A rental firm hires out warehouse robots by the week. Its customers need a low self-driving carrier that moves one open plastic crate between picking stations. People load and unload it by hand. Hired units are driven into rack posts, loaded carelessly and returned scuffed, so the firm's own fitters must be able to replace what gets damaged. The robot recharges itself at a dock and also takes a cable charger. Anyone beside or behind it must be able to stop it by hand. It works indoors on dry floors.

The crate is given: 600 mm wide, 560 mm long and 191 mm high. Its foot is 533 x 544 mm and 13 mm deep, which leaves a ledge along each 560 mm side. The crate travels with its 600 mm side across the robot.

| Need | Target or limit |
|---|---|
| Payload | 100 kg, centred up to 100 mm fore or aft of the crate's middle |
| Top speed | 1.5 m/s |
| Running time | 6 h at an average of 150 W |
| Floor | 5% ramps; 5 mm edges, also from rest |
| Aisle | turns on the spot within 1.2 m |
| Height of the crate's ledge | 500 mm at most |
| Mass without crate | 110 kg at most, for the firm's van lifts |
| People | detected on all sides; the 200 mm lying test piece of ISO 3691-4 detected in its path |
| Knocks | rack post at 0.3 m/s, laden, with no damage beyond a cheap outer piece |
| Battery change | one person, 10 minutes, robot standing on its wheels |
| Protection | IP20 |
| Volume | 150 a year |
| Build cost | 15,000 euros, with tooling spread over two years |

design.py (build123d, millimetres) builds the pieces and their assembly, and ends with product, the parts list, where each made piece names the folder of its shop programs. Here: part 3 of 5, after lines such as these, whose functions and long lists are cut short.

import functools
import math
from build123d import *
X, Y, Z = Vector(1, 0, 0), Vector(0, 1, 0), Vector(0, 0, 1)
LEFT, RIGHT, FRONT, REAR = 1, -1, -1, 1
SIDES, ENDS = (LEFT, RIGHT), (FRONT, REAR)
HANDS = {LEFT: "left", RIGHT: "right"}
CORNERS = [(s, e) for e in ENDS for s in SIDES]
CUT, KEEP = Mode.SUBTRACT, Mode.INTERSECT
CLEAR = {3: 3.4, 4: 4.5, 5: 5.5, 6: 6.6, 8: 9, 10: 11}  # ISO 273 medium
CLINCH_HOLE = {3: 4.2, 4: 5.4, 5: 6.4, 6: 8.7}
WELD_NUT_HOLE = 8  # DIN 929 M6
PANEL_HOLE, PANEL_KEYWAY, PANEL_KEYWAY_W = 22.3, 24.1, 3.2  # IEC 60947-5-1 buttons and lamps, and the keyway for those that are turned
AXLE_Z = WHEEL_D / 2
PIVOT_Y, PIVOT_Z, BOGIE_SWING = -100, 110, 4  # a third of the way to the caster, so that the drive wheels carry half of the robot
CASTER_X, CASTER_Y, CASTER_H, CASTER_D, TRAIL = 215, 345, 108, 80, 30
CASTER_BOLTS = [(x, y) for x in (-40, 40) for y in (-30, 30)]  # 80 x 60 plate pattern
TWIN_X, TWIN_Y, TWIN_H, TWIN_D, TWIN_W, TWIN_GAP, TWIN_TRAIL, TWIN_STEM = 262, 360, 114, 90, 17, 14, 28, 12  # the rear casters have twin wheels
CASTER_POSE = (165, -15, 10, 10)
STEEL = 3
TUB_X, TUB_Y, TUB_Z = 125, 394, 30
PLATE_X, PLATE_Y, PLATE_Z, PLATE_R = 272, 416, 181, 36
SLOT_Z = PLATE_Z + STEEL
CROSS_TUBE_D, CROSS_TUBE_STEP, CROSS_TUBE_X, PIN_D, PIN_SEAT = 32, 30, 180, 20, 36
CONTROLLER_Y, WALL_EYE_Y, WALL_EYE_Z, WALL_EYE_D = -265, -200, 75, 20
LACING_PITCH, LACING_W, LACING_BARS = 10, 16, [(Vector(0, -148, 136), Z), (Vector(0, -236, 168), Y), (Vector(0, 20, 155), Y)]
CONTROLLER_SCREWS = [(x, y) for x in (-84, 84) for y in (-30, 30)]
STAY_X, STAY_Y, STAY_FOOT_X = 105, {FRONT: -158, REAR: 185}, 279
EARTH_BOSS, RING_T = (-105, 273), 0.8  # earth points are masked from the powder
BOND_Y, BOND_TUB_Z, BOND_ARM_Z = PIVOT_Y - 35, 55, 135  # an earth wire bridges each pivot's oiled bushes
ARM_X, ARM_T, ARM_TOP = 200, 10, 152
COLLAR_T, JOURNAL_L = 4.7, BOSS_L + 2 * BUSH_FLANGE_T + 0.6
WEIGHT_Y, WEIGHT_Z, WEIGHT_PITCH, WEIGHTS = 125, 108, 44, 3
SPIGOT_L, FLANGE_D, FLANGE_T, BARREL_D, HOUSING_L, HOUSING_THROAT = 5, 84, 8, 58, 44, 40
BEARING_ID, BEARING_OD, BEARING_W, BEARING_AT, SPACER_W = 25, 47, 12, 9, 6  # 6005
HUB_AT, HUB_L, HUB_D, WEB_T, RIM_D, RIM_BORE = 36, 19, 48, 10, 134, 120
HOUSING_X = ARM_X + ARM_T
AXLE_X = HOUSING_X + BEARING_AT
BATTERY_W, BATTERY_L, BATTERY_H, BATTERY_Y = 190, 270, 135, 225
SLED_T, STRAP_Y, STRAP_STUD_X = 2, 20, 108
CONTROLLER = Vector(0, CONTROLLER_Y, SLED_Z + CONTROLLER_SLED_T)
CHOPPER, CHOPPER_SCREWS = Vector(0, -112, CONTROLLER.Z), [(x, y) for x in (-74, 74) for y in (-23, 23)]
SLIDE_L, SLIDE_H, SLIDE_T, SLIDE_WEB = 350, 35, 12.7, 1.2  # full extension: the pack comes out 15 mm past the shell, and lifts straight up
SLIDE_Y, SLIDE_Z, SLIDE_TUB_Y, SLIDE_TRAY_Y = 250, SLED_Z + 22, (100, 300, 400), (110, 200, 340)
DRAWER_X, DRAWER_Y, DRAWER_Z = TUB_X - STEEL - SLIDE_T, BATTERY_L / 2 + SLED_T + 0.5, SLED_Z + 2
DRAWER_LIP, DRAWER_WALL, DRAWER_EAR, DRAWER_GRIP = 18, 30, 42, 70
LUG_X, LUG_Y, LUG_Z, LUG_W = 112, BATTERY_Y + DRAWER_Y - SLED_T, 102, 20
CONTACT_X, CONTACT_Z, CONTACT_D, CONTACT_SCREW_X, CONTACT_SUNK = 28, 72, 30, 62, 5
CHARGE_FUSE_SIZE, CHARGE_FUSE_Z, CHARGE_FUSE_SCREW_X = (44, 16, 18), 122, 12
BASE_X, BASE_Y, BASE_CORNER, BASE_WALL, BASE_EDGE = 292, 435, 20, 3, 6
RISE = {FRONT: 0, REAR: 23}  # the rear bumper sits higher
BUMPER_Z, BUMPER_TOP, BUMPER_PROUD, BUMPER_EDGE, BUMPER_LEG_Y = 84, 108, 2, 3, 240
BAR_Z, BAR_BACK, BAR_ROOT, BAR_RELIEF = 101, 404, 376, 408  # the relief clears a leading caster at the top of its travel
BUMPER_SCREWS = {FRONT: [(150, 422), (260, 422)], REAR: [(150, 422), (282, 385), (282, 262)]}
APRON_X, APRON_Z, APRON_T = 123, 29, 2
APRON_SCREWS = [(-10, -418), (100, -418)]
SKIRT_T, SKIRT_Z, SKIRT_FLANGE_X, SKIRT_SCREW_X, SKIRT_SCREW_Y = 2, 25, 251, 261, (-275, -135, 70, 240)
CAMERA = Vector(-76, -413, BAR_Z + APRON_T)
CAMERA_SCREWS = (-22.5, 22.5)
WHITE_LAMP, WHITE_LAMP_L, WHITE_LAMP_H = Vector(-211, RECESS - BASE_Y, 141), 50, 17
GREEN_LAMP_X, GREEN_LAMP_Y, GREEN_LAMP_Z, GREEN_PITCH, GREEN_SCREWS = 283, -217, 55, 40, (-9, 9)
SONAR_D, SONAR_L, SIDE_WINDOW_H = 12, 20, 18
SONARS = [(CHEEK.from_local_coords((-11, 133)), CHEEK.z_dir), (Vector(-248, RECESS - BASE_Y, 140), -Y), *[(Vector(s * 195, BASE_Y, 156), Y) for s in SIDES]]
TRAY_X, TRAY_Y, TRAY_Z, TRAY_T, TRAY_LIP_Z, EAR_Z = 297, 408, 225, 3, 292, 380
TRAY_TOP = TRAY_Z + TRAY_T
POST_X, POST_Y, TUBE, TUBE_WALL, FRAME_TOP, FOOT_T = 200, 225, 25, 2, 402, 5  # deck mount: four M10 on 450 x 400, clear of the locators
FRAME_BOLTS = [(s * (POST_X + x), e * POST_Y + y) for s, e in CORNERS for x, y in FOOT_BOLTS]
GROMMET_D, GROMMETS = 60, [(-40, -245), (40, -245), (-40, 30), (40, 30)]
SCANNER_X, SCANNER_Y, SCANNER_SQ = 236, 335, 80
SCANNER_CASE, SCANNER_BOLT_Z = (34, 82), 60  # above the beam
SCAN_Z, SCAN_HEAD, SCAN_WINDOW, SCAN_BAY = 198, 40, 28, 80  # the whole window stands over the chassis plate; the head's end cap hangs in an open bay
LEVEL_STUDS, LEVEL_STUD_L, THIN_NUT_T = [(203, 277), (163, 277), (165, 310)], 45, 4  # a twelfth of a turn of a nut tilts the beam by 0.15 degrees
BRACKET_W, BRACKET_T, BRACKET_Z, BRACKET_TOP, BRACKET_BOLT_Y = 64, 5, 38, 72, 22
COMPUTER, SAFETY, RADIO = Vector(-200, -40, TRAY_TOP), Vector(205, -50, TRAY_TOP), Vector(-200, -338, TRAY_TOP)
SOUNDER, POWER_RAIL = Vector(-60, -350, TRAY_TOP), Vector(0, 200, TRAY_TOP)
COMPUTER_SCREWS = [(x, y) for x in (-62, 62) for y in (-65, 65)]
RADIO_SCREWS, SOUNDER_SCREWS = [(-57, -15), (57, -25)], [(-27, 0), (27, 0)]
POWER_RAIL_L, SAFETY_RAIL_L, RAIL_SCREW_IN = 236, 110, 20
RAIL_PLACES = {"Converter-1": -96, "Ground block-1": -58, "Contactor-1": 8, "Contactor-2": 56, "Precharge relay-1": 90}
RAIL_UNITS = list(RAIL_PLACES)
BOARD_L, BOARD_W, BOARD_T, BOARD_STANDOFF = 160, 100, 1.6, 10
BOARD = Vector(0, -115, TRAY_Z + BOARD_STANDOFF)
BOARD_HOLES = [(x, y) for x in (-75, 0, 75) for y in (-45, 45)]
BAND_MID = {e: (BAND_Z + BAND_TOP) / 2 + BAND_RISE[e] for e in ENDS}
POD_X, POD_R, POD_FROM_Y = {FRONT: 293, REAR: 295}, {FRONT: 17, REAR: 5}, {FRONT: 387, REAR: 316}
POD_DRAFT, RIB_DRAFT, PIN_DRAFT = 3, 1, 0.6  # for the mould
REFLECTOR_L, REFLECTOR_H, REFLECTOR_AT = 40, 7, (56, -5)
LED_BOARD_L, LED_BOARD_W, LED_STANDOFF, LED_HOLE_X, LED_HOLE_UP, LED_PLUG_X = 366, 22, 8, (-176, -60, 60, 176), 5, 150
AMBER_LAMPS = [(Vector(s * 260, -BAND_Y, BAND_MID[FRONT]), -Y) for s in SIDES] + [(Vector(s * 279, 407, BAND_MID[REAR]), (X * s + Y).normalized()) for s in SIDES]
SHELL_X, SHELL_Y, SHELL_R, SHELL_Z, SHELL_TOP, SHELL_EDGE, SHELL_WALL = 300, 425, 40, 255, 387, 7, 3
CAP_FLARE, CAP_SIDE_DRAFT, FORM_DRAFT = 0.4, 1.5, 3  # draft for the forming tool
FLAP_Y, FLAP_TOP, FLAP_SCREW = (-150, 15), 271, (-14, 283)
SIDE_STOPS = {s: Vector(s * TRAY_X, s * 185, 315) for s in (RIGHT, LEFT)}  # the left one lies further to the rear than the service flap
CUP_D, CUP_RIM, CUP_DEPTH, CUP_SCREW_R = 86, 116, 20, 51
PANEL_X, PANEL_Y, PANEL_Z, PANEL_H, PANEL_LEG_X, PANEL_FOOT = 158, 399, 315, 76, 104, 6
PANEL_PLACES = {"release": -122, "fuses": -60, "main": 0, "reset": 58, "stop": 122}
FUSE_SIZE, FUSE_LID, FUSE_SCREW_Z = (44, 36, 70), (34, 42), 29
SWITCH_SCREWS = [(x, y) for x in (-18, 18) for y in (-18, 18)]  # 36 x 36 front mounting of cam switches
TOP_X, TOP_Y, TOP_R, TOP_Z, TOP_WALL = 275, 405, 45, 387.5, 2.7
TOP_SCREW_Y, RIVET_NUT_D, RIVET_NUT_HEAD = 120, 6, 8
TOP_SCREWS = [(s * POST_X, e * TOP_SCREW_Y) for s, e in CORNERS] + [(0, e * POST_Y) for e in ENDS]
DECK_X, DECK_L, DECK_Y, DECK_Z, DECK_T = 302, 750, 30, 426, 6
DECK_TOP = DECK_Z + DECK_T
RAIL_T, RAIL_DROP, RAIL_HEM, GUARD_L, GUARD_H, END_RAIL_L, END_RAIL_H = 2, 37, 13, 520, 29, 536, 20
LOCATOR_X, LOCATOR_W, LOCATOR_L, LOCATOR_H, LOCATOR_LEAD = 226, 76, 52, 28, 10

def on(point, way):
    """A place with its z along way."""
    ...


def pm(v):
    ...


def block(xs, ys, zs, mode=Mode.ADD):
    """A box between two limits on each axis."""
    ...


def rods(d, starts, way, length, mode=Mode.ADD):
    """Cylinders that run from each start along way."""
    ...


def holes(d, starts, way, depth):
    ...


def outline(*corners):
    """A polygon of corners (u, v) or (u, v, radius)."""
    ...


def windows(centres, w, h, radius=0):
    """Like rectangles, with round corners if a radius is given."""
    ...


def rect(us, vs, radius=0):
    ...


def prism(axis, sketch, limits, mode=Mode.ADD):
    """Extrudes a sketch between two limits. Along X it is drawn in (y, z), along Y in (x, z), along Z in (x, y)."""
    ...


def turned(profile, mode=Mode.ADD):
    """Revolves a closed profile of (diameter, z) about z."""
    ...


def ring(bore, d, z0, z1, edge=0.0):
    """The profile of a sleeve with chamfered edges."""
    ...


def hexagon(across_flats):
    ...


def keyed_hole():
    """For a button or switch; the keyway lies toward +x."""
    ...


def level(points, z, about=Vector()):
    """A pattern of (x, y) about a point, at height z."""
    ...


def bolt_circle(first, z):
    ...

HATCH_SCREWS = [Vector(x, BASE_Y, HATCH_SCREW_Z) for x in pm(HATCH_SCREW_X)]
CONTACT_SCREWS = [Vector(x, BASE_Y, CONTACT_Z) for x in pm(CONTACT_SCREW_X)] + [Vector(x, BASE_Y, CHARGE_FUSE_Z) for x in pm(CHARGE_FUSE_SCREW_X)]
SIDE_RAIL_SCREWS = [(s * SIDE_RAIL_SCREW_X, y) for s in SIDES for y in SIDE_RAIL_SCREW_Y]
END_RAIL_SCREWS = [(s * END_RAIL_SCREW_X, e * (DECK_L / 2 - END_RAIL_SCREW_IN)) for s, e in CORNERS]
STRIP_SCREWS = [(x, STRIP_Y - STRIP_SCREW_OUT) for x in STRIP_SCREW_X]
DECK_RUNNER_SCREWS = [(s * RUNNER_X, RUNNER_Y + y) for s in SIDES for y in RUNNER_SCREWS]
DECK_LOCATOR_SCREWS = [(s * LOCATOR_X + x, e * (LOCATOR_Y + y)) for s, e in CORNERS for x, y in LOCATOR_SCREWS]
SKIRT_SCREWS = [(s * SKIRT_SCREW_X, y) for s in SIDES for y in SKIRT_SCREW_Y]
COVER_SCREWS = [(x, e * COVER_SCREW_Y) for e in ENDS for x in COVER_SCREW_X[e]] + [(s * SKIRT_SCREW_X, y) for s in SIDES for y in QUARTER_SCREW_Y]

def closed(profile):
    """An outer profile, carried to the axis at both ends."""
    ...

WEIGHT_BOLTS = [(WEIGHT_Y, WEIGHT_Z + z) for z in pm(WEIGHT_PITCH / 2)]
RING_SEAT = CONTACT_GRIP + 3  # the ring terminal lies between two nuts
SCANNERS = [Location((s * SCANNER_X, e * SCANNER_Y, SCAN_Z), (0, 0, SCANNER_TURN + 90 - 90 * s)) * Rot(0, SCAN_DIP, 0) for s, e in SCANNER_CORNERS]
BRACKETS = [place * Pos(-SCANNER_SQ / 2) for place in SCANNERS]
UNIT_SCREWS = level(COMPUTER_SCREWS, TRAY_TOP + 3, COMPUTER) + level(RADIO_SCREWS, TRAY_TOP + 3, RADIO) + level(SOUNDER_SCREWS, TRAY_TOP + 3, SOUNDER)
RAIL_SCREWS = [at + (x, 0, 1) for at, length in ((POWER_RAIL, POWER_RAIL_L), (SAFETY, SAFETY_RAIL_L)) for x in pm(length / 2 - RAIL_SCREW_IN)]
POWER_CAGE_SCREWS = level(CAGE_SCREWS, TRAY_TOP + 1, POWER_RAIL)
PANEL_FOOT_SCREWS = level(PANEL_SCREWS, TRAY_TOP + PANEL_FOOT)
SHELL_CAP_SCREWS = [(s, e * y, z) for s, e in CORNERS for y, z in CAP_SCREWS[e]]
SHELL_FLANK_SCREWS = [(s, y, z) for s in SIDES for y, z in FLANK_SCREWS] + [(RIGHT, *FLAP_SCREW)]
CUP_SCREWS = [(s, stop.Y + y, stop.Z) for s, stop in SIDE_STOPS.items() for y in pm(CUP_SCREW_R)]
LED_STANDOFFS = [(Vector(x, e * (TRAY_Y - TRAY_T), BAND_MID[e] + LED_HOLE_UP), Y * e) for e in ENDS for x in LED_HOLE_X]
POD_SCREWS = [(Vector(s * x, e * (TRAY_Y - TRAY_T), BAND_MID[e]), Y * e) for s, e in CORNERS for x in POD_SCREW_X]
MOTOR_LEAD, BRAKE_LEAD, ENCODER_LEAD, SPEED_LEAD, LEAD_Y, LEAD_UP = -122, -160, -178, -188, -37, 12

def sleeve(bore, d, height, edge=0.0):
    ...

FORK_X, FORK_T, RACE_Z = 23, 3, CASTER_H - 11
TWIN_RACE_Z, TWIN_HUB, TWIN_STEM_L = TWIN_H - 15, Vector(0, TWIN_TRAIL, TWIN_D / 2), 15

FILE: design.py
# ---------------------------------------------------------------- bought: drawer slides

def slide_section(play):
    """The drawer member between its ball races; the tub's wall is at x = 0."""
    half = [(5.5 - play, 11 + play), (9.5 + play, 11 + play), (9.5 + play, 9 + play), (SLIDE_T, 9 + play)]
    return outline(*half, *[(u, -v) for u, v in half[::-1]])


def make_slide_channel():
    """The fixed and the middle member with their balls and stops, as one piece"""
    with BuildPart() as channel:
        prism(Y, rect((0, SLIDE_T - 1.5), pm(SLIDE_H / 2), 2), pm(SLIDE_L / 2))
        prism(Y, slide_section(0.1), pm(SLIDE_L), CUT)
        block((SLIDE_WEB, SLIDE_T), pm(SLIDE_L), pm(7), CUT)
        holes(CLEAR[4], [Y * (y - SLIDE_Y) for y in SLIDE_TUB_Y], X, SLIDE_WEB)
    return channel.part


SLIDE_THREADS = [Vector(SLIDE_T, y - SLIDE_Y, 0) for y in SLIDE_TRAY_Y]


def make_slide_member():
    with BuildPart() as member:
        prism(Y, slide_section(0), pm(SLIDE_L / 2))
        holes(4, SLIDE_THREADS, -X, SLIDE_T)
    return member.part


# ---------------------------------------------------------------- bought: lamps

def make_corner_lamp():
    """Its dome is low, so that the front bumpers stand ahead of it."""
    with BuildPart() as lamp:
        turned(closed([(22, -12), (22, 0), (25, 0), (25, 3), (23, 4), (22, 14, 7)]))
    return lamp.part


def make_side_reflector():
    with BuildPart() as reflector:
        prism(Z, windows([(0, 0)], REFLECTOR_L, REFLECTOR_H, REFLECTOR_H), (0, 1.5))
    return reflector.part


def make_white_lamp():
    with BuildPart() as lamp:
        prism(Y, windows([(0, 0)], WHITE_LAMP_L, WHITE_LAMP_H, WHITE_LAMP_H), (-1.5, BASE_WALL))
        prism(Y, windows([(0, 0)], WHITE_LAMP_L + 7, WHITE_LAMP_H + 7, 4), (BASE_WALL, 12))
    return lamp.part


def make_green_lamp():
    """Two lenses on one base; its lead leaves behind the front one."""
    with BuildPart() as lamp:
        prism(Z, rect(pm(14), pm(36), 4), (0, 3))
        prism(Z, windows([(0, y) for y in pm(GREEN_PITCH / 2)], 22, 26, 6), (3, 6))
        rods(10, [(0, -GREEN_PITCH / 2, 0)], -Z, 6)
        holes(CLEAR[3], [X * x for x in GREEN_SCREWS], Z, 3)
    return lamp.part


# ---------------------------------------------------------------- bought: sensors and electrics

# Mouth (width, height, corner) and depth of each kind of socket
SOCKETS = {"SB50": (36, 16.5, 1, 15), "XT60": (16, 8.6, 1, 8), "Mega-Fit 2x2": (13.1, 13.4, 0, 11), "RJ45": (14, 13.4, 0, 13), "USB-A": (13.2, 5.8, 0, 9), "USB-C": (9, 3.4, 1.6, 6.5),
           "M12 4": (15.4, 15.4, 7.7, 9), "M12 8": (15.4, 15.4, 7.7, 9), "ferrule": (6, 6, 3, 4), "pluggable 5.08 2": (10.6, 15.4, 0, 8),
           **{f"Micro-Fit 2x{n}": (3 * n + 1.3, 7.3, 0, 6) for n in (2, 4, 5)}, **{f"pluggable 3.81 {n}": (3.81 * n + 1.2, 11.4, 0, 6) for n in range(2, 12)}}


def sockets(*copies, turn=Location()):
    """Sinks a socket into a case wherever a harness ends on one of these copies. turn: how the case is turned as it is mounted."""
    own = Plane(turn).to_local_coords
    for end in (e for h in HARNESSES for e in h["ends"].values() if e.get("on") in copies):
        w, h, corner, depth = SOCKETS[end["by"]]
        for offset in set(pm(end.get("pitch", 0) / 2)):
            plane = Plane(own(end["at"] - CASES[end["on"]][0] + end["row"] * offset), x_dir=own(end["row"]), z_dir=-own(end["out"]))
            if w == 2 * corner:
                holes(w, [plane.origin], plane.z_dir, depth)
            else:
                extrude(plane * rect(pm(w / 2), pm(h / 2), corner), depth, mode=CUT)
            if end["by"] != "ferrule":  # the contact carrier
                extrude(plane.offset(0.5) * rect(pm(w / 3), pm(h / 6)), depth)


def make_scanner():
    """Hangs head down and looks along +x. The beam leaves at z = 0, from the middle of the conical window between end cap and collar."""
    half, head, window = SCANNER_SQ / 2, SCAN_HEAD / 2, SCAN_WINDOW / 2
    with BuildPart() as scanner:
        prism(Z, outline((-half, -half, 8), (half, -half, half - 1), (half, half, half - 1), (-half, half, 8)), SCANNER_CASE)
        turned(closed([(54, -head), (56, -window), (55, -window), (64, window), (66, window), (66, SCANNER_CASE[0])]))
        holes(5, [(-half, y, SCANNER_BOLT_Z) for y in pm(BRACKET_BOLT_Y)], X, 12)
        sockets("Safety scanner-1", turn=Rot(*SCANNERS[0].orientation))
    return scanner.part


def make_depth_camera():
    with BuildPart() as camera:
        prism(Y, rect(pm(45), (0, 25), 9), pm(12.5))
        holes(9, [(x, -12.5, 15) for x in (-32, -12, 14, 32)], Y, 1)
        holes(3, [X * x for x in CAMERA_SCREWS], Z, 8)
        sockets("Depth camera-1")
    return camera.part


def make_ultrasonic_sensor():
    with BuildPart() as sensor:
        turned(closed([(14, -SONAR_L), (14, -BASE_WALL - 2), (16, -BASE_WALL - 2), (16, -BASE_WALL), (SONAR_D, -BASE_WALL), (SONAR_D, -1), (SONAR_D - 1, -0.5)]))
    return sensor.part


def make_battery():
    with BuildPart() as battery:
        block(pm(BATTERY_W / 2), pm(BATTERY_L / 2), (0, BATTERY_H))
        fillet(battery.edges(), 5)
        for s in SIDES:  # grips
            prism(X, windows([(0, BATTERY_H - 28)], 90, 22, 8), (s * (BATTERY_W / 2 - 12), s * BATTERY_W / 2), CUT)
        sockets("Battery-1")
    return battery.part


def make_battery_pad():
    with BuildPart() as pad:
        block(pm(80), pm(12.5), (-3, 0))
    return pad.part


CONTROLLER_SIZE, CHOPPER_SIZE, COMPUTER_SIZE, RADIO_SIZE = (148, 130, 34), (128, 70, 34), (108, 160, 55), (98, 70, 28)


def flanged_case(copy, screws, hole, fins=0):
    """A case with a 3 mm foot that stands out along x."""
    w, length, h = CASES[copy][1]
    with BuildPart() as case:
        prism(Z, rect(pm(w / 2), pm(length / 2), 3), (0, h))
        prism(Z, rect(pm(max(x for x, _ in screws) + 7), pm(length / 2 - 3)), (0, 3))
        holes(hole, level(screws, 0), Z, 3)
        sockets(copy)
        if fins:
            prism(Z, windows([(9 * (k - (fins - 1) / 2), 0) for k in range(fins)], 6, length), (h - 12, h), CUT)
    return case.part


def make_motor_controller():
    return flanged_case("Motor controller-1", CONTROLLER_SCREWS, CLEAR[5])


def make_brake_chopper():
    return flanged_case("Brake chopper-1", CHOPPER_SCREWS, CLEAR[5], fins=11)


def make_computer():
    return flanged_case("Computer-1", COMPUTER_SCREWS, CLEAR[4], fins=11)


ANTENNA_X = pm(32)


def make_radio():
    case = flanged_case("Radio-1", RADIO_SCREWS, CLEAR[4])
    with BuildPart() as radio:
        add(case)
        rods(6.35, [(x, -22, RADIO_SIZE[2]) for x in ANTENNA_X], Z, 7)  # RP-SMA, 1/4-36
    return radio.part


def make_antenna():
    with BuildPart() as antenna:
        turned([(6.35, 0), (11, 0), (11, 28), (7, 108, 2), (0, 108), (0, 9), (6.35, 9)])
    return antenna.part


def make_sounder():
    with BuildPart() as sounder:
        rods(42, [Vector()], Z, 18)
        prism(Z, rect(pm(33), pm(6), 6), (0, 3))
        holes(CLEAR[4], level(SOUNDER_SCREWS, 0), Z, 3)
        holes(6, [Z * 18], -Z, 4)
    return sounder.part


def din_rail(length):
    """EN 60715, 35 x 7.5"""
    half = [(13.5, 0), (13.5, 6.5), (17.5, 6.5), (17.5, 7.5), (12.5, 7.5), (12.5, 1)]
    with BuildPart() as rail:
        prism(X, outline(*half, *[(-u, v) for u, v in half[::-1]]), pm(length / 2))
        holes(CLEAR[4], [X * x for x in pm(length / 2 - RAIL_SCREW_IN)], Z, 1)
    return rail.part


def make_power_rail():
    return din_rail(POWER_RAIL_L)


def make_safety_rail():
    return din_rail(SAFETY_RAIL_L)


CONVERTER_SIZE, GROUND_SIZE, CONTACTOR_SIZE, PRECHARGE_SIZE, SAFETY_SIZE = (40, 110, 100), (28, 66, 56), (45, 58, 80), (18, 66, 70), (90, 100, 82)


def rail_unit(*copies):
    """A case that clips on the rail, with a terminal shoulder at each end."""
    w, length, h = CASES[copies[0]][1]
    half = [(17, 4), (length / 2, 4), (length / 2, h - 16), (length / 2 - 12, h - 16), (length / 2 - 12, h)]
    hook = [(17, 6.5), (17.5, 6.5), (17.5, 7.5)]
    with BuildPart() as unit:
        prism(X, outline(*hook[::-1], *half, *[(-u, v) for u, v in half[::-1] + hook]), pm(w / 2))
        holes(5, [(x, y, h - 16) for x in pm(w / 4) for y in pm(length / 2 - 6)], -Z, 3)
        sockets(*copies)
    return unit.part


def make_converter():
    return rail_unit("Converter-1")


def make_ground_block():
    return rail_unit("Ground block-1")


def make_precharge_relay():
    return rail_unit("Precharge relay-1")


FUSE_THREADS = [Vector(0, FUSE_SIZE[1] / 2, z) for z in pm(FUSE_SCREW_Z)]
CHARGE_FUSE_THREADS = [Vector(x, CHARGE_FUSE_SIZE[1] / 2, 0) for x in pm(CHARGE_FUSE_SCREW_X)]


def make_fuse_holder():
    """Sits behind the control panel; the lid over its blade fuses stands through it."""
    face = FUSE_SIZE[1] / 2
    with BuildPart() as holder:
        Box(*FUSE_SIZE)
        prism(Y, windows([(0, 0)], *FUSE_LID, 2), (face, face + 14))
        block(pm(10), (face + 14, face + 19), pm(1.5))
        holes(4, FUSE_THREADS, -Y, 9)
        sockets("Fuse holder-1")
    return holder.part


def make_charge_fuse():
    with BuildPart() as holder:
        Box(*CHARGE_FUSE_SIZE)
        holes(4, CHARGE_FUSE_THREADS, -Y, 10)
        sockets("Charge fuse-1")
    return holder.part


def make_contactor():
    return rail_unit("Contactor-1", "Contactor-2")


def make_safety_controller():
    case = rail_unit("Safety controller-1")
    with BuildPart() as controller:
        add(case)
        prism(X, windows([(-15, 24)], *SOCKETS["USB-C"][:3]), (SAFETY_SIZE[0] / 2 - 6.5, SAFETY_SIZE[0] / 2), CUT)  # service port
    return controller.part


BUTTON_DEPTH, SWITCH_DEPTH, KNOB_AT = 36, 48, 4


def panel_key(depth):
    """Stands in the keyway of the panel's hole."""
    block((10, PANEL_KEYWAY - PANEL_HOLE / 2 - 0.3), pm(PANEL_KEYWAY_W / 2 - 0.15), (-depth, 0))


def make_stop_button():
    with BuildPart() as button:
        turned(closed([(20, -BUTTON_DEPTH), (20, -14), (22, -14), (22, 0), (30, 0), (30, 9), (20, 10), (20, 18), (40, 19), (40, 30, 7)]))
        panel_key(4)
    return button.part


def make_stop_collar():
    with BuildPart() as collar:
        rods(60, [Vector()], Z, 1.5)
        prism(Z, keyed_hole(), (0, 1.5), CUT)
    return collar.part


def make_reset_button():
    with BuildPart() as button:
        turned(closed([(20, -BUTTON_DEPTH), (20, -14), (22, -14), (22, 0), (29, 0), (28, 8), (22, 8), (22, 10)]))
        panel_key(2.5)
    return button.part


def make_brake_release_switch():
    """A lock barrel that springs back to off; its key is drawn out in service."""
    body = make_reset_button()
    with BuildPart() as switch:
        add(body)
        rods(19, [Z * 10], Z, 8)
        block(pm(1.1), pm(4), (6, 18), CUT)
    return switch.part


def make_main_switch():
    """Goes in from behind, and four screws take its switching torque; z = 0 is the back of the panel."""
    with BuildPart() as switch:
        prism(Z, rect(pm(24), pm(24), 4), (-SWITCH_DEPTH, 0))
        rods(22, [Vector()], Z, 3)
        block(pm(3), pm(3), (3, KNOB_AT + 11))
        holes(4, level(SWITCH_SCREWS, 0), -Z, 9)
    return switch.part


def make_switch_knob():
    with BuildPart() as knob:
        rods(38, [Vector()], Z, 5)
        prism(Z, rect(pm(6), pm(18), 4), (5, 20))
        block(pm(2.97), pm(2.97), (0, 11), CUT)
    return knob.part


def make_panel_nut():
    return sleeve(22, 28, 5)


def make_grommet(d, t):
    bore, lip = d - 6, d + 4
    with BuildPart() as grommet:
        turned([(bore, -2, 1.5), (lip, -2), (lip, 0), (d, 0), (d, t), (lip, t), (lip, t + 2), (bore, t + 2, 1.5)])
    return grommet.part


MOUNT_H = 6


def make_tie_mount():
    """The cable lies along x."""
    with BuildPart() as mount:
        block(pm(9.5), pm(9.5), (0, 2))
        block(pm(5), pm(3), (2, MOUNT_H))
        block(pm(2.5), pm(3), (2, 4.2), CUT)
    return mount.part


# ---------------------------------------------------------------- standard fasteners

HEADS = {"ISO4762": {3: (5.5, 3), 5: (8.5, 5), 6: (10, 6), 8: (13, 8)}, "ISO7380": {3: (5.7, 1.65), 4: (7.6, 2.2), 5: (9.5, 2.75), 6: (10.5, 3.3), 10: (17.5, 5.5)}}


@functools.cache
def make_screw(name):
    standard, size = name.split(" M")
    d, length = map(int, size.split("x"))
    shank = [(0.8 * d, -length), (d, 0.1 * d - length)]
    with BuildPart() as screw:
        if standard == "ISO4017":
            turned(closed([*shank, (d, 0)]))
            prism(Z, hexagon(13), (0, 5.3))
        elif standard == "ISO10642":
            turned(closed([*shank, (d, -0.62 * d), (2.24 * d, 0)]))
            prism(Z, hexagon(0.6 * d), (-0.4 * d, 0), CUT)
        else:
            head, high = HEADS[standard][d]
            crown = [(head, 0.9 * high), (0.9 * head, high)] if standard == "ISO4762" else [(head, 0.15 * high), (0.9 * head, 0.4 * high), (0.45 * head, high)]
            turned(closed([*shank, (d, 0), (head, 0), *crown]))
            prism(Z, hexagon(0.6 * d), (0.45 * high, high), CUT)
    return screw.part


def make_nut(d, across_flats, height, nylon=False):
    with BuildPart() as nut:
        prism(Z, hexagon(across_flats), (0, height))
        holes(d, [Vector()], Z, height)
        if nylon:
            turned([(d, height), (1.5 * d, height), (1.28 * d, height + 0.3 * d), (d, height + 0.3 * d)])
    return nut.part


def make_clinch_nut(d):
    body, high = {4: (7.9, 2), 5: (8.7, 2), 6: (11, 4)}[d]
    with BuildPart() as nut:
        turned([(d, -0.9), (CLINCH_HOLE[d], -0.9), (CLINCH_HOLE[d], 0), (body, 0), (body, high), (d, high)])
    return nut.part


def make_weld_nut():
    plain = make_nut(6, 11, 5)
    with BuildPart() as nut:
        add(plain)
        turned(ring(6, WELD_NUT_HOLE - 0.1, -0.75, 0))
    return nut.part


def make_rivet_nut():
    with BuildPart() as nut:  # drawn without the bulge that setting raises behind the wall
        turned([(4.6, 0), (RIVET_NUT_HEAD, 0), (RIVET_NUT_D, -1), (RIVET_NUT_D, -11), (4, -11), (4, -5), (4.6, -5)])
    return nut.part


def make_standoff(length):
    return sleeve(3, CLINCH_HOLE[3], length)


def make_stud(length):
    with BuildPart() as stud:
        rods(5, [Vector()], Z, length)
    return stud.part


def make_levelling_stud():
    with BuildPart() as stud:
        rods(8, [Vector()], -Z, LEVEL_STUD_L)
    return stud.part


def make_insert():
    with BuildPart() as insert:
        turned(ring(4, 5, -6, 0))
    return insert.part


# ---------------------------------------------------------------- places

def axle(side, x):
    """On a drive wheel's axis, with z pointing outward."""
    return on((side * x, 0, AXLE_Z), X * side)

def pivot(side, x, way=1):
    return on((side * x, PIVOT_Y, PIVOT_Z), X * side * way)


def facing(sign, point):
    """As drawn for sign 1, and turned half round for -1."""
    return Location(Vector(point), (0, 0, 90 - 90 * sign))


def both_hands(z):
    """As drawn for the left, and turned over for the right."""
    return [Location(Z * z, (0, 90 - 90 * s, 0)) for s in SIDES]


def each(points, way=Z):
    return [on(p, way) for p in points]


def placed(places, piece):
    return [place * piece for place in places]


CASTERS = [Pos(s * x, y) for x, y in ((CASTER_X, -CASTER_Y), (TWIN_X, TWIN_Y)) for s in SIDES]
FORKS = [place * Rot(0, 0, angle) for place, angle in zip(CASTERS, CASTER_POSE)]
FORK_SIDE = Vector(-FORK_X, TRAIL, CASTER_D / 2)
TWIN_WHEELS = [fork * on(TWIN_HUB + X * x, X) for fork in FORKS[2:] for x in pm((TWIN_GAP + TWIN_W) / 2)]
DECK = Vector(0, DECK_Y, DECK_Z)
BEARINGS = [axle(s, AXLE_X + k * (BEARING_W + SPACER_W)) for s in SIDES for k in (0, 1)]
GEARMOTORS = [axle(s, ARM_X) for s in SIDES]
STOPS = [on(SIDE_STOPS[RIGHT] + X * CUP_DEPTH, -X), on((PANEL_PLACES["stop"], PANEL_Y, PANEL_Z), Y), on(SIDE_STOPS[LEFT] - X * CUP_DEPTH, X)]
RESET, RELEASE = (on((PANEL_PLACES[name], PANEL_Y, PANEL_Z), Y) for name in ("reset", "release"))
SWITCH, FUSES = on((PANEL_PLACES["main"], PANEL_Y - 3, PANEL_Z), Y), Vector(PANEL_PLACES["fuses"], PANEL_Y - 3 - FUSE_SIZE[1] / 2, PANEL_Z)
CHARGE_FUSE = Vector(0, BASE_Y - APRON_T - CHARGE_FUSE_SIZE[1] / 2, CHARGE_FUSE_Z)
BEHIND_PANEL = Pos(0, 0, -8)
BUMPER_MID = {e: (BUMPER_Z + BUMPER_TOP) / 2 + RISE[e] for e in ENDS}
BONDED_SEATS = each(level(COVER_SCREWS, PLATE_Z)) + [on((TRAY_X, *FLAP_SCREW), X)]
POD_SIDE = Plane((POD_X[REAR], POD_FROM_Y[REAR], 0), x_dir=Y.rotate(Axis.Z, POD_DRAFT), z_dir=X.rotate(Axis.Z, POD_DRAFT)).location
REFLECTORS = [pod * POD_SIDE * Pos(REFLECTOR_AT[0], s * REFLECTOR_AT[1]) for s, pod in zip(SIDES, both_hands(BAND_MID[REAR]))]
LUG_SCREWS = [Vector(s * LUG_X, LUG_Y, LUG_Z) for s in SIDES]
SLIDES = [Location((s * (TUB_X - STEEL), SLIDE_Y, SLIDE_Z), (0, 90 + 90 * s, 0)) for s in SIDES]
BONDS = [(Vector(s * x, BOND_Y, z), X * s * way) for s in SIDES for x, z, way in ((ARM_X, BOND_ARM_Z, -1), (TUB_X, BOND_TUB_Z, 1))]
CONTACTS = [Vector(x, BASE_Y - APRON_T - CONTACT_SUNK, CONTACT_Z) for x in pm(CONTACT_X)]
STRAP_STUDS = [Vector(x, BATTERY_Y + STRAP_Y, DRAWER_Z + DRAWER_EAR - SLED_T) for x in pm(STRAP_STUD_X)]

# Each kind of screw: its standard, and the seats of its heads. Thread lock is a nylon patch that the screw comes with.
SCREWS = {
    "Caster screw, thread lock": ("ISO4762 M8x14", [c * p for c in CASTERS[:2] for p in each(level(CASTER_BOLTS, CASTER_H - 4), -Z)]),
    "Housing screw, thread lock": ("ISO4762 M6x16", [axle(s, HOUSING_X) * Pos(p) for s in SIDES for p in bolt_circle(0, FLANGE_T)]),
    "Gearbox screw, thread lock": ("ISO4762 M6x30", [axle(s, HOUSING_X) * Pos(p) for s in SIDES for p in bolt_circle(45, FLANGE_T)]),
    "Hub screw, thread lock": ("ISO4017 M8x16", [axle(s, AXLE_X + HUB_AT + HUB_L + 4) for s in SIDES]),
    "Pivot screw, thread lock": ("ISO4017 M8x16", [pivot(s, CROSS_TUBE_X + COLLAR_T + JOURNAL_L + 4) for s in SIDES]),
    "Traction screw, thread lock": ("ISO4762 M8x40", [on((s * (HOUSING_X + WEIGHTS * ARM_T), y, z), X * s) for s in SIDES for y, z in WEIGHT_BOLTS]),
    "Stay screw, thread lock": ("ISO7380 M5x12", each([(x, STAY_Y[FRONT], TUB_Z - STEEL) for x in pm(STAY_X)], -Z)),
    "Battery tray screw, thread lock": ("ISO7380 M6x12", each([p + Y * SLED_T for p in LUG_SCREWS], Y)),
    "Slide screw, thread lock": ("ISO7380 M4x6", [on((s * x, y, SLIDE_Z), -X * s) for x, ys in ((TUB_X - STEEL - SLIDE_WEB, SLIDE_TUB_Y), (DRAWER_X - SLED_T, SLIDE_TRAY_Y)) for s in SIDES for y in ys]),
    "Bonding screw": ("ISO7380 M5x8", [on(p + way * RING_T, way) for p, way in BONDS]),
    "Earth screw": ("ISO4762 M8x14", each(level([EARTH_BOSS], TRAY_TOP + RING_T))),
    "Hatch screw, thread lock": ("ISO7380 M6x12", each(HATCH_SCREWS, Y)),
    "Green lamp screw": ("ISO7380 M3x6", [on((s * (GREEN_LAMP_X + 3), GREEN_LAMP_Y, GREEN_LAMP_Z + z), X * s) for s in SIDES for z in GREEN_SCREWS]),
    "Cover screw, nylon patch": ("ISO10642 M4x10", each(level(COVER_SCREWS, SLOT_Z))),
    "Bumper screw, thread lock": ("ISO7380 M4x16", each([(s * x, e * y, BUMPER_Z + RISE[e]) for s, e in CORNERS for x, y in BUMPER_SCREWS[e]], -Z)),
    "Apron screw, thread lock": ("ISO4762 M5x16", each(level(APRON_SCREWS, BAR_Z - ARM_T), -Z)),
    "Camera screw": ("ISO4762 M3x16", each([(CAMERA.X + x, CAMERA.Y, BAR_Z - ARM_T) for x in CAMERA_SCREWS], -Z)),
    "Contact block screw": ("ISO7380 M4x10", each(CONTACT_SCREWS, Y)),
    "Fuse holder screw": ("ISO7380 M4x10", each([FUSES + p + Y * 3 for p in FUSE_THREADS], Y)),
    "Switch screw": ("ISO7380 M4x10", [SWITCH * p for p in each(level(SWITCH_SCREWS, 3))]),
    "Skirt top screw, thread lock": ("ISO10642 M4x8", each(level(SKIRT_SCREWS, SLOT_Z))),
    "Skirt screw, thread lock": ("ISO7380 M4x8", each([(s * STAY_FOOT_X, STAY_Y[e], SKIRT_Z) for s, e in CORNERS], -Z)),
    "Frame screw, thread lock": ("ISO4762 M8x20", each(level(FRAME_BOLTS, TRAY_TOP + FOOT_T))),
    "Scanner screw, thread lock": ("ISO4762 M5x14", [place * on((-BRACKET_T, y, SCANNER_BOLT_Z), -X) for place in BRACKETS for y in pm(BRACKET_BOLT_Y)]),
    "Unit screw, thread lock": ("ISO7380 M4x10", each(UNIT_SCREWS)),
    "Rail screw, thread lock": ("ISO7380 M4x8", each(RAIL_SCREWS)),
    "Cage screw, thread lock": ("ISO7380 M4x8", each(POWER_CAGE_SCREWS)),
    "Panel screw, thread lock": ("ISO7380 M4x12", each(PANEL_FOOT_SCREWS)),
    "Cup screw, thread lock": ("ISO7380 M4x10", [on((s * SHELL_X, y, z), X * s) for s, y, z in CUP_SCREWS]),
    "Board screw": ("ISO7380 M3x6", each(level(BOARD_HOLES, BOARD.Z + BOARD_T, BOARD))),
    "Light bar screw": ("ISO7380 M3x6", [on(p + way * (LED_STANDOFF + BOARD_T), way) for p, way in LED_STANDOFFS]),
    "Cap screw": ("ISO7380 M4x10", [on((s * (SHELL_X + CAP_FLARE), y, z), X * s) for s, y, z in SHELL_CAP_SCREWS]),
    "Pod screw": ("ISO7380 M4x10", [on(p, -way) for p, way in POD_SCREWS]),
    "Flank screw": ("ISO7380 M4x10", [on((s * SHELL_X, y, z), X * s) for s, y, z in SHELL_FLANK_SCREWS]),
    "Flap screw": ("ISO7380 M4x10", [on((SHELL_X, *FLAP_SCREW), X)]),
    "Top cover screw": ("ISO7380 M4x16", each(level(TOP_SCREWS, FRAME_TOP + TOP_WALL))),
    "Deck screw, thread lock": ("ISO7380 M10x20", each([(s * POST_X, e * POST_Y, DECK_TOP) for s, e in CORNERS])),
    "Deck rail screw, thread lock": ("ISO10642 M5x12", each(level(SIDE_RAIL_SCREWS + END_RAIL_SCREWS, DECK_TOP, DECK))),
    "Strip screw, thread lock": ("ISO7380 M4x8", each(level(STRIP_SCREWS, DECK_TOP + RAIL_T, DECK))),
    "Runner screw, thread lock": ("ISO4762 M5x14", each(level(DECK_RUNNER_SCREWS, DECK_Z, DECK), -Z)),
    "Locator screw, thread lock": ("ISO4762 M5x20", each(level(DECK_LOCATOR_SCREWS, DECK_TOP + LOCATOR_H / 2, DECK))),
}


def screws(kind):
    name, places = SCREWS[kind]
    return placed(places, make_screw(name))


# ---------------------------------------------------------------- wiring
# Supply rails
#   +38V           battery, 38.4 V 20 A, to the fuse holder on the control panel; 0 V to the ground block. Its plug is behind the hatch, and goes in last
#   +38V_DRIVE     30 A fuse, main switch, contactors 1 and 2 in series, motor controller: 16 A; each motor takes 8 A, and 16 A at peak torque
#                  contactor 1 closes first; the precharge relay fills the drive's 2 mF through 22 ohm (2 A, 0.2 s), and contactor 2 follows on LINK_READY
#                  the brake chopper hangs on the drive's own terminals and holds them at 50 V, between the full pack's 43.8 V and the drive's 60 V: with a
#                  contactor, the main switch or the BMS open, its 3.3 ohm take 760 W, against 450 W and 225 J in a laden ramp from 1.5 m/s
#   +38V_BRAKE     2 A fuse, third pole of the main switch, both brakes: 0.4 A, back to the ground block by a wire of their own. One relay contact
#                  of the safety controller lies in each lead, and nothing bridges them: no single short or stuck contact lifts a brake
#   +38V_LOGIC     10 A fuse, main switch, converter: 4 A
#   +24V           converter, 6 A, to the interface board, which fuses it for computer (3 A), safety circuit (3 A), radio (1 A) and lamps (1 A)
#   +24V_SAFETY    safety controller, scanners, coils and the motor controller's logic: 1.6 A. No stop cuts it, so encoders and CAN stay live
#   +5V, +3V3      made on the interface board, 0.5 A; the camera takes 5 V from the computer's USB
#   CHARGE         dock contacts, 20 A fuse, the battery's switched charge port: 15 A. With the hatch off, that port takes a cable charger
#   0 V            one star, the ground block: battery, drive, brakes, both sides of the converter, and tray and frame at the earth screw. The drive's
#                  logic is isolated from its power stage, and the board fuses the CAN grounds of drive and battery at 0.5 A
# Drivers and inputs
#   motors, Hall sensors and encoders  motor controller, by the Motor and Encoder leads
#   wheel speeds                       safety controller, from each encoder's second, sine and cosine output, by the Speed leads
#   brakes                             safety controller, by the Brakes harness
#   stop buttons, reset and scanners   safety controller, on two channels each. It asks for a ramp of 1.5 m/s2 (RAMP_STOP) and watches it; at rest, or if the
#                                      ramp fails, it drops torque enables and brakes. After a stop button or a fault both contactors then open too,
#                                      1.2 s after the demand at the latest (stop category 1)
#   brake release key                  safety controller, on two channels. Turned at rest and held, with no stop pressed, it lifts the brakes with the drives
#                                      barred; letting go, a stop button, the main switch or more than 0.3 m/s drops them
#   stop state and docking field       between safety controller and computer, by Safety data; the short field holds under 0.3 m/s only
#   camera, scanner data and radio     computer, by USB and Ethernet
#   sonar, lamps and sounder           interface board, which shares the CAN bus with computer, motor controller and battery

TRAY, TUB, PLATE, STAY = "Electronics tray-1", "Tub-1", "Chassis plate-1", "Front stay-1"
BASE_DONE, FRAME_DONE = "Stay screw, thread lock-1", "Frame screw, thread lock-1"  # the steps after which the lower and the upper wiring go in
INDICATORS = [f"Corner lamp-{k}" for k in range(1, 5)]
BATTERY_IN = "Battery tray screw, thread lock-1"  # all wiring is tied and terminated before this
FRONT_LANE, REAR_LANE, SIDE_LANE, LAMP_LANE, NOSE_LANE, TAIL_LANE, WALL_TIES = -180, 85, 242, 112, -388, 335, (105, 212, 330)
MOUNTS = {
    **{name: (TRAY, Vector(x, y, TRAY_TOP), along, Z) for name, x, y, along in [
        ("front left", 146, FRONT_LANE, X), ("front middle", 25, FRONT_LANE, X), ("front right", -105, FRONT_LANE, X),
        ("rear left", 140, REAR_LANE, X), ("rear middle", 10, REAR_LANE, X), ("rear right", -130, REAR_LANE, X),
        ("left front", SIDE_LANE, 120, Y), ("left rear", SIDE_LANE, 255, Y), ("right side", -SIDE_LANE, 160, Y), ("panel", 165, 310, X), ("radio", -100, -255, Y),
        ("lamps front", LAMP_LANE, -250, Y), ("lamps nose", LAMP_LANE, -340, Y), ("pod front", 180, -378, X), ("pod rear left", 165, 365, X), ("pod rear right", -175, 382, X),
        ("nose left", 60, NOSE_LANE, X), ("nose middle", -55, NOSE_LANE, X), ("nose right", -165, NOSE_LANE, X),
        ("lamps rear", LAMP_LANE, 30, Y), ("lamps cage", LAMP_LANE, 150, Y), ("lamps tail", LAMP_LANE, 280, Y), ("tail left", 35, TAIL_LANE, X), ("tail right", -100, TAIL_LANE, X),
        ("sonar", 0, -25, Y), ("inlet", -LAMP_LANE, 45, Y), ("feed", -30, 258, Y)]},
    **{name: (PLATE, Vector(x, y, PLATE_Z), along, -Z) for name, x, y, along in [
        ("corner left", 170, NOSE_LANE + 6, X), ("corner right", -170, NOSE_LANE + 6, X), ("camera", -10, -325, Y), ("front sonar", -50, -325, Y), ("white lamp", -85, -325, Y)]},
    **{f"{name} {k}": (TUB, Vector(s * (TUB_X - STEEL), y, z), Y, -X * s)
       for name, s, z in (("wall left", LEFT, 164), ("wall right", RIGHT, 164), ("battery", RIGHT, 140)) for k, y in enumerate(WALL_TIES, 1)},
    **{f"bay {hand}": (TUB, Vector(s * (TUB_X - STEEL), WALL_EYE_Y, 140), Z, -X * s) for s, hand in HANDS.items()},
    **{f"stay {hand}": (STAY, Vector(s * 195, STAY_Y[FRONT], TUB_Z), X, Z) for s, hand in HANDS.items()},
}
CASES = {"Battery-1": (Vector(0, BATTERY_Y, DRAWER_Z + SLED_T), (BATTERY_W, BATTERY_L, BATTERY_H)), "Motor controller-1": (CONTROLLER, CONTROLLER_SIZE), "Brake chopper-1": (CHOPPER, CHOPPER_SIZE),
         "Computer-1": (COMPUTER, COMPUTER_SIZE), "Radio-1": (RADIO, RADIO_SIZE), "Safety controller-1": (SAFETY, SAFETY_SIZE), "Sounder-1": (SOUNDER, (42, 42, 18)),
         "Main switch-1": (SWITCH.position - Y * SWITCH_DEPTH / 2, (48, SWITCH_DEPTH, 24)), "Fuse holder-1": (FUSES, FUSE_SIZE), "Charge fuse-1": (CHARGE_FUSE, CHARGE_FUSE_SIZE),
         "Depth camera-1": (CAMERA, (90, 25, 25)),
         **{f"Safety scanner-{k}": (place.position, (SCANNER_SQ, SCANNER_SQ, SCANNER_CASE[1])) for k, place in enumerate(SCANNERS, 1)},
         **{copy: (POWER_RAIL + X * x, size) for copy, x, size in zip(RAIL_UNITS, RAIL_PLACES.values(), (CONVERTER_SIZE, GROUND_SIZE, CONTACTOR_SIZE, CONTACTOR_SIZE, PRECHARGE_SIZE))}}


def terminal(copy, by, at, out, **more):
    return {"on": copy, "by": by, "at": Vector(at), "out": out, "row": Y if out.X else X, **more}


def port(copy, by, out, u, v, **more):
    """A socket in the face of a case that looks along out: u across it and v up it, or (x, y) on its top."""
    base, (w, length, h) = CASES[copy]
    return terminal(copy, by, base + ((u, v, h) if out.Z else (out.X * w / 2, u, v) if out.X else (u, out.Y * length / 2, v)), out, **more)


def scanner_port(k, by, y):
    top = Plane(SCANNERS[k - 1] * Pos(-6, y, SCANNER_CASE[1]))
    return terminal(f"Safety scanner-{k}", by, top.origin, top.z_dir, row=top.x_dir)


def header(ref, board="Interface board-1"):
    return {"board": board, "ref": ref, "keyed": "numbered sleeve"}


def tie(mount, across=0, d=4):
    """A cable tie round a bundle d thick and the bridge of a mount."""
    _, point, along, up = MOUNTS[mount]
    return {"tie": f"Tie mount-{list(MOUNTS).index(mount) + 1}", "at": point + up * (MOUNT_H + d / 2 + 0.3) + up.cross(along) * across, "along": along}


def laced(k, x, d, side):
    """A cable tie round the web of a lacing bar nearest to x, and a bundle that crosses it on one side."""
    return {"tie": f"Lacing bar-{k}", "at": LACING_BARS[k - 1][0] + X * LACING_PITCH * round(x / LACING_PITCH) + side * ((STEEL + d) / 2 + 0.3), "along": X.cross(side)}


def eye(k, x=0, y=0):
    """A point in the bore of a grommet."""
    return Vector(*GROMMETS[k - 1], TRAY_Z) + (x, y, 0)


def strands(size, amps, *nets, a="a", b="b", first=1):
    """Single wires, each "net colour", pin for pin; first is the pin that they start on at end a."""
    return [[net.split()[0], f"{a}.{first + k}", f"{b}.{1 + k}", f"{size} {net.split()[1]}", amps] for k, net in enumerate(nets)]


def cable(kind, d, amps, *nets):
    """With the core colours of DIN 47100, or ready-made if no nets are given."""
    colours = ("white", "brown", "green", "yellow", "grey", "pink", "blue", "red")
    cores = {"cores": [[net, str(k), str(k), colour, amps] for k, (net, colour) in enumerate(zip(nets, colours), 1)]} if nets else {"amps": amps}
    return [{"kind": kind, "d": d, "from": "a", "to": "b", **cores}]


def harness(name, ends, runs, wires=(), cables=(), after=FRAME_DONE, cover=None, holds=None, d=4):
    """Two ends are called a and b. A mount that a run names gets its tie; what lies above the tray is closed once the upper frame is on."""
    ends = ends if isinstance(ends, dict) else dict(zip("ab", ends))
    holds = {**{stop: tie(stop, d=cables[0]["d"] if cables else d) for run in runs for stop in run if isinstance(stop, str) and stop in MOUNTS}, **(holds or {})}
    for item in (*ends.values(), *holds.values()):
        if after == BASE_DONE and ("board" in item or Vector(item["at"]).Z > TRAY_Z):
            item["after"] = FRAME_DONE
    return {"name": name, "after": after, "ends": ends, "holds": holds, "runs": [{"via": run, "cover": cover} if cover else run for run in runs], "wires": list(wires), "cables": list(cables)}


def lead(part, k, z):
    """Where a lead leaves gearmotor k, z from its flange."""
    return terminal(f"{part}-{k}", "lead", (SIDES[k - 1] * (ARM_X + z), LEAD_Y, AXLE_Z + LEAD_UP), Z)


def over_pivot(k, z, d):
    """The gearmotors' leads are tied over the bogie's pivot, where the swing bends them least."""
    return laced(1, SIDES[k - 1] * (ARM_X + z), d, Z)


def motor_leads(k, side):
    return [
        harness(f"Motor {k}", [lead("Motor stator", k, MOTOR_LEAD), port("Motor controller-1", "Mega-Fit 2x2", Z, side * 62, 50, keyed="numbered sleeve")],
                [["a", 152, "bar", 105, "b"]], strands("AWG14 flex", 8, f"U{k} red", f"V{k} yellow", f"W{k} blue"),
                after=BASE_DONE, cover="braid", holds={"bar": over_pivot(k, MOTOR_LEAD, 7)}),
        harness(f"Encoder {k}", [lead("Motor encoder", k, ENCODER_LEAD), port("Motor controller-1", "Micro-Fit 2x4", Z, side * 20, 50, keyed="numbered sleeve")],
                [["a", 148, "bar", 110, "b"]], after=BASE_DONE, holds={"bar": over_pivot(k, ENCODER_LEAD, 5.4)},
                cables=cable("8x0.14 screened robot cable", 5.4, 0.1, *[f"ENCODER{k}_{n}" for n in ("5V", "0V", "A", "B", "Z", "HALL_U", "HALL_V", "HALL_W")])),
        harness(f"Speed {k}", [lead("Motor encoder", k, SPEED_LEAD), port("Safety controller-1", "pluggable 3.81 6", -X, -20, 72 - 18 * k, keyed="numbered sleeve")],
                [["a", 148, "bar", 108, "riser", 320, eye(2, 2 - 8 * k, 10), [55, -170, 310 - 12 * k], "b"]], after=BASE_DONE,
                holds={"bar": over_pivot(k, SPEED_LEAD, 5), "riser": laced(2, 30 - 10 * k, 5, Y)},
                cables=cable("6x0.14 screened robot cable", 5, 0.1, *[f"SPEED{k}_{n}" for n in ("5V", "0V", "SIN", "/SIN", "COS", "/COS")]))]


def sonar(name, ref, first, runs, **more):
    ends, wires = {"a": header(ref)}, []
    for k in (first, first + 1):
        point, way = SONARS[k - 1]
        ends[f"s{k}"] = terminal(f"Ultrasonic sensor-{k}", "JST PH 3", point - way * SONAR_L, -way, row=Z.cross(way))
        wires += strands("AWG26", 0.03, "+3V3 red", f"SONAR{k} white", "GND black", b=f"s{k}", first=1 + 3 * (k - first))
    return harness(name, ends, runs, wires, after=BASE_DONE, cover="twisted", **more)


def band_lamps(name, ref, k, runs):
    ends = {"a": header(ref), "bar": header("J1", f"Light bar board-{k}")}
    wires = strands("AWG24", 0.1, "+24V_LAMP>+24V red", f"BAR_{name.upper()}>GND white", b="bar")
    for n, hand in enumerate(("left", "right")):
        point, way = AMBER_LAMPS[2 * k - 2 + n]
        ends[hand] = terminal(INDICATORS[2 * k - 2 + n], "JST PH 2", point - way * 12, -way, row=Z.cross(way))
        wires += strands("AWG24", 0.02, "+24V_LAMP red", f"AMBER_{hand.upper()} orange", b=hand, first=3 + 2 * n)
    return harness(f"{name} lamps", ends, runs, wires, cover="braid")


def scanner_cable(k):
    return cable("6x0.25 cable", 5.6, 0.25, "+24V_SAFETY", "GND", *[f"SCANNER{k}_{n}" for n in ("OSSD1", "OSSD2", "FIELD1", "FIELD2")])


def behind(copy, place, **more):
    """The terminals on the back of a button in the control panel."""
    return terminal(copy, "ferrule", (place * Pos(0, 0, -BUTTON_DEPTH)).position, -Y, **more)


def can(ground):
    return strands("AWG24", 0.05, "CANH yellow", "CANL green", f"{ground} black")


def bogie_earth(k):
    ends = [terminal(f"Bonding screw-{n}", "ring M5", BONDS[n - 1][0], out, row=BONDS[n - 1][1]) for n, out in ((2 * k - 1, -Z), (2 * k, Z))]
    return harness(f"Bogie earth {k}", ends, [["a", 105, "b"]], strands("2.5 mm2 flex", 0, "FRAME green-yellow"), after=f"Bonding screw-{2 * k}")


def stop_wires(k, b="b"):
    return strands("AWG22", 0.02, f"STOP{k}_TEST1 brown", f"STOP{k}_IN1 white", f"STOP{k}_TEST2 blue", f"STOP{k}_IN2 black", b=b)


HEAVY, PATCH, USB = "6 mm2 flex", cable("Cat6 slim patch cable", 4, 0.1), cable("USB cable", 4, 0.6)
SWITCH_PITCH, ACROSS_FRONT, ALONG_LEFT = 20, ("front left", "front middle", "front right"), ("wall left 1", "wall left 2", "wall left 3")
ACROSS_REAR = ("rear left", "rear middle", "rear right")
HARNESSES = [
    harness("Charge", {"a": port("Battery-1", "XT60", Y, 10, 112, after="@battery hatch"), "fuse": port("Charge fuse-1", "ferrule", X, 0, 0),
                       "minus": terminal("Charge contact-2", "ring M6", CONTACTS[1] - Y * RING_SEAT, X, row=-Y)},
            [["a", 130, [55, 408, 148], "fuse"], ["a", 175, [50, 402, 135], [84, 410, 100], "minus"]],
            [["CHARGE", "a.1", "fuse.1", "AWG12 flex red", 15], ["GND", "a.2", "minus.1", "AWG12 flex black", 15]], after="Contact nut-1"),
    harness("Charge link", [terminal("Charge contact-1", "ring M6", CONTACTS[0] - Y * RING_SEAT, -X, row=-Y), port("Charge fuse-1", "ferrule", -X, 0, 0)],
            [["a", 76, "b"]], strands("AWG12 flex", 15, "DOCK red"), after="Contact nut-1"),
    *motor_leads(1, LEFT), *motor_leads(2, RIGHT), bogie_earth(1), bogie_earth(2),
    harness("Chopper", [port("Motor controller-1", "ferrule", -X, 0, 14, pitch=10), port("Brake chopper-1", "ferrule", -X, 0, 14, pitch=10, row=-Y)], [["a", 200, "b"]],
            strands(HEAVY, 15, "+38V_DRIVE red", "GND black"), after="Controller nut-1"),
    harness("Brakes", {"a": port("Safety controller-1", "pluggable 3.81 5", -X, 15, 54), **{f"b{k}": lead("Motor brake", k, BRAKE_LEAD) for k in (1, 2)}},
            [["a", 345, [75, -160, 312], eye(2, 6, 12), "fork", 105, "bar 1", 148, "b1"], ["fork", 145, "bar 2", 148, "b2"]],
            [w for k in (1, 2) for w in strands("AWG22 flex", 0.2, "BRAKE brown", "BRAKE_RETURN white", b=f"b{k}", first=2 * k - 1)], after=BASE_DONE, cover="braid",
            holds={"fork": laced(2, 40, 4, Y), **{f"bar {k}": over_pivot(k, BRAKE_LEAD, 4) for k in (1, 2)}}),
    harness("Battery", {"a": port("Battery-1", "SB50", Y, -55, 107, after=BATTERY_IN), "fuse": port("Fuse holder-1", "ferrule", -Y, 0, -26), "ground": port("Ground block-1", "ferrule", -Y, -7, 30)},
            [["a", 145, [-85, 416, 140], "battery 3", 125, "battery 2", 115, "battery 1", 130, [-70, 45, 128], "bar", 145, eye(3, -10, 8), "fork", 180, [-30, 180, 245], "feed", 125, "fuse"], ["fork", 77, "ground"]],
            [["+38V", "a.1", "fuse.1", f"{HEAVY} red", 20], ["GND", "a.2", "ground.1", f"{HEAVY} black", 20]],
            after=BASE_DONE, holds={"bar": laced(3, -48, 9.6, Y), "fork": {"at": [-50, 90, 262], "along": Y}}, d=5),
    harness("Drive supply", {"a": port("Motor controller-1", "ferrule", Z, -45, 22, pitch=10), "plus": port("Contactor-2", "ferrule", -Y, 11, 54), "ground": port("Ground block-1", "ferrule", -Y, 7, 18)},
            [["a", 135, "over", 184, [-45, -60, 138], "bar", 145, eye(3, 8, -6), "fork", 135, "plus"], ["fork", 95, "ground"]],
            [["+38V_DRIVE", "a.1", "plus.1", f"{HEAVY} red", 16], ["GND", "a.2", "ground.1", f"{HEAVY} black", 16]], after=BASE_DONE,
            holds={"over": laced(1, -60, 9.6, Z), "bar": laced(3, -30, 9.6, -Y), "fork": {"at": [-20, 80, 254], "along": Y}}),
    harness("Drive safety", [port("Motor controller-1", "Micro-Fit 2x5", Z, 50, 20), port("Safety controller-1", "pluggable 3.81 8", -Y, -25, 34)],
            [["a", 94, "bar", 294, eye(2, 12, -2), [110, -215, 285], "b"]], after=BASE_DONE, holds={"bar": laced(2, 50, 6.8, -Y)},
            cables=cable("8x0.25 screened cable", 6.8, 0.3, "+24V_SAFETY", "GND", "STO1", "STO2", "RAMP_STOP", "LINK_READY", "BRAKE_REQUEST", "DRIVE_FAULT")),
    harness("Drive CAN", [header("J10"), port("Motor controller-1", "Micro-Fit 2x2", Z, 15, 20)], [["a", 190, [16, -195, 275], eye(2, -18, 0), "bar", 100, "b"]], can("CAN_RETURN_DRIVE"),
            after=BASE_DONE, cover="twisted", holds={"bar": laced(2, 22, 3, -Y)}),
    harness("Battery CAN", [header("J11"), port("Battery-1", "Micro-Fit 2x2", Y, 75, 117, after=BATTERY_IN)],
            [["a", 225, [22, -25, 275], eye(4, -5, 0), "bar", 135, [70, 50, 138], "wall left 1", 115, "wall left 2", 125, "wall left 3", 115, [100, 388, 158], "b"]], can("CAN_RETURN_PACK"), after=BASE_DONE, cover="twisted",
            holds={"bar": laced(3, 40, 3, Y), **{m: tie(m, 2) for m in ALONG_LEFT}}),
    harness("Camera", [port("Depth camera-1", "USB-C", X, 0, 12.5), port("Computer-1", "USB-A", -Y, 28, 36)],
            [["a", 160, "camera", 325, eye(1), [-90, -210, 270], "b"]], cables=USB, after=BASE_DONE),
    sonar("Front sonar", "J8", 1, [["a", 255, [-35, -195, 270], eye(1, -12, -6), "front sonar", 265, "corner left", 135, [235, -400, 162], "s1"], ["front sonar", 155, "corner right", 120, [-245, -400, 158], "s2"]],
          holds={"corner right": tie("corner right", -2.5)}),
    sonar("Rear sonar", "J9", 3, [["a", 75, "sonar", 160, eye(4, 10, -4), "bar left", 125, [85, 50, 140], "wall left 1", 115, "wall left 2", 125, "wall left 3", 170, [TUB_X, 402, 168], [175, 392, 160], "s3"],
                                  ["sonar", 155, eye(3, -12, -12), "bar right", 110, [-92, 50, 145], "wall right 1", 115, "wall right 2", 125, "wall right 3", 170, [-TUB_X, 402, 168], [-175, 392, 160], "s4"]],
          holds={"bar left": laced(3, 60, 3, Y), "bar right": laced(3, -70, 3, Y), **{m: tie(m, -2) for m in ALONG_LEFT}}),
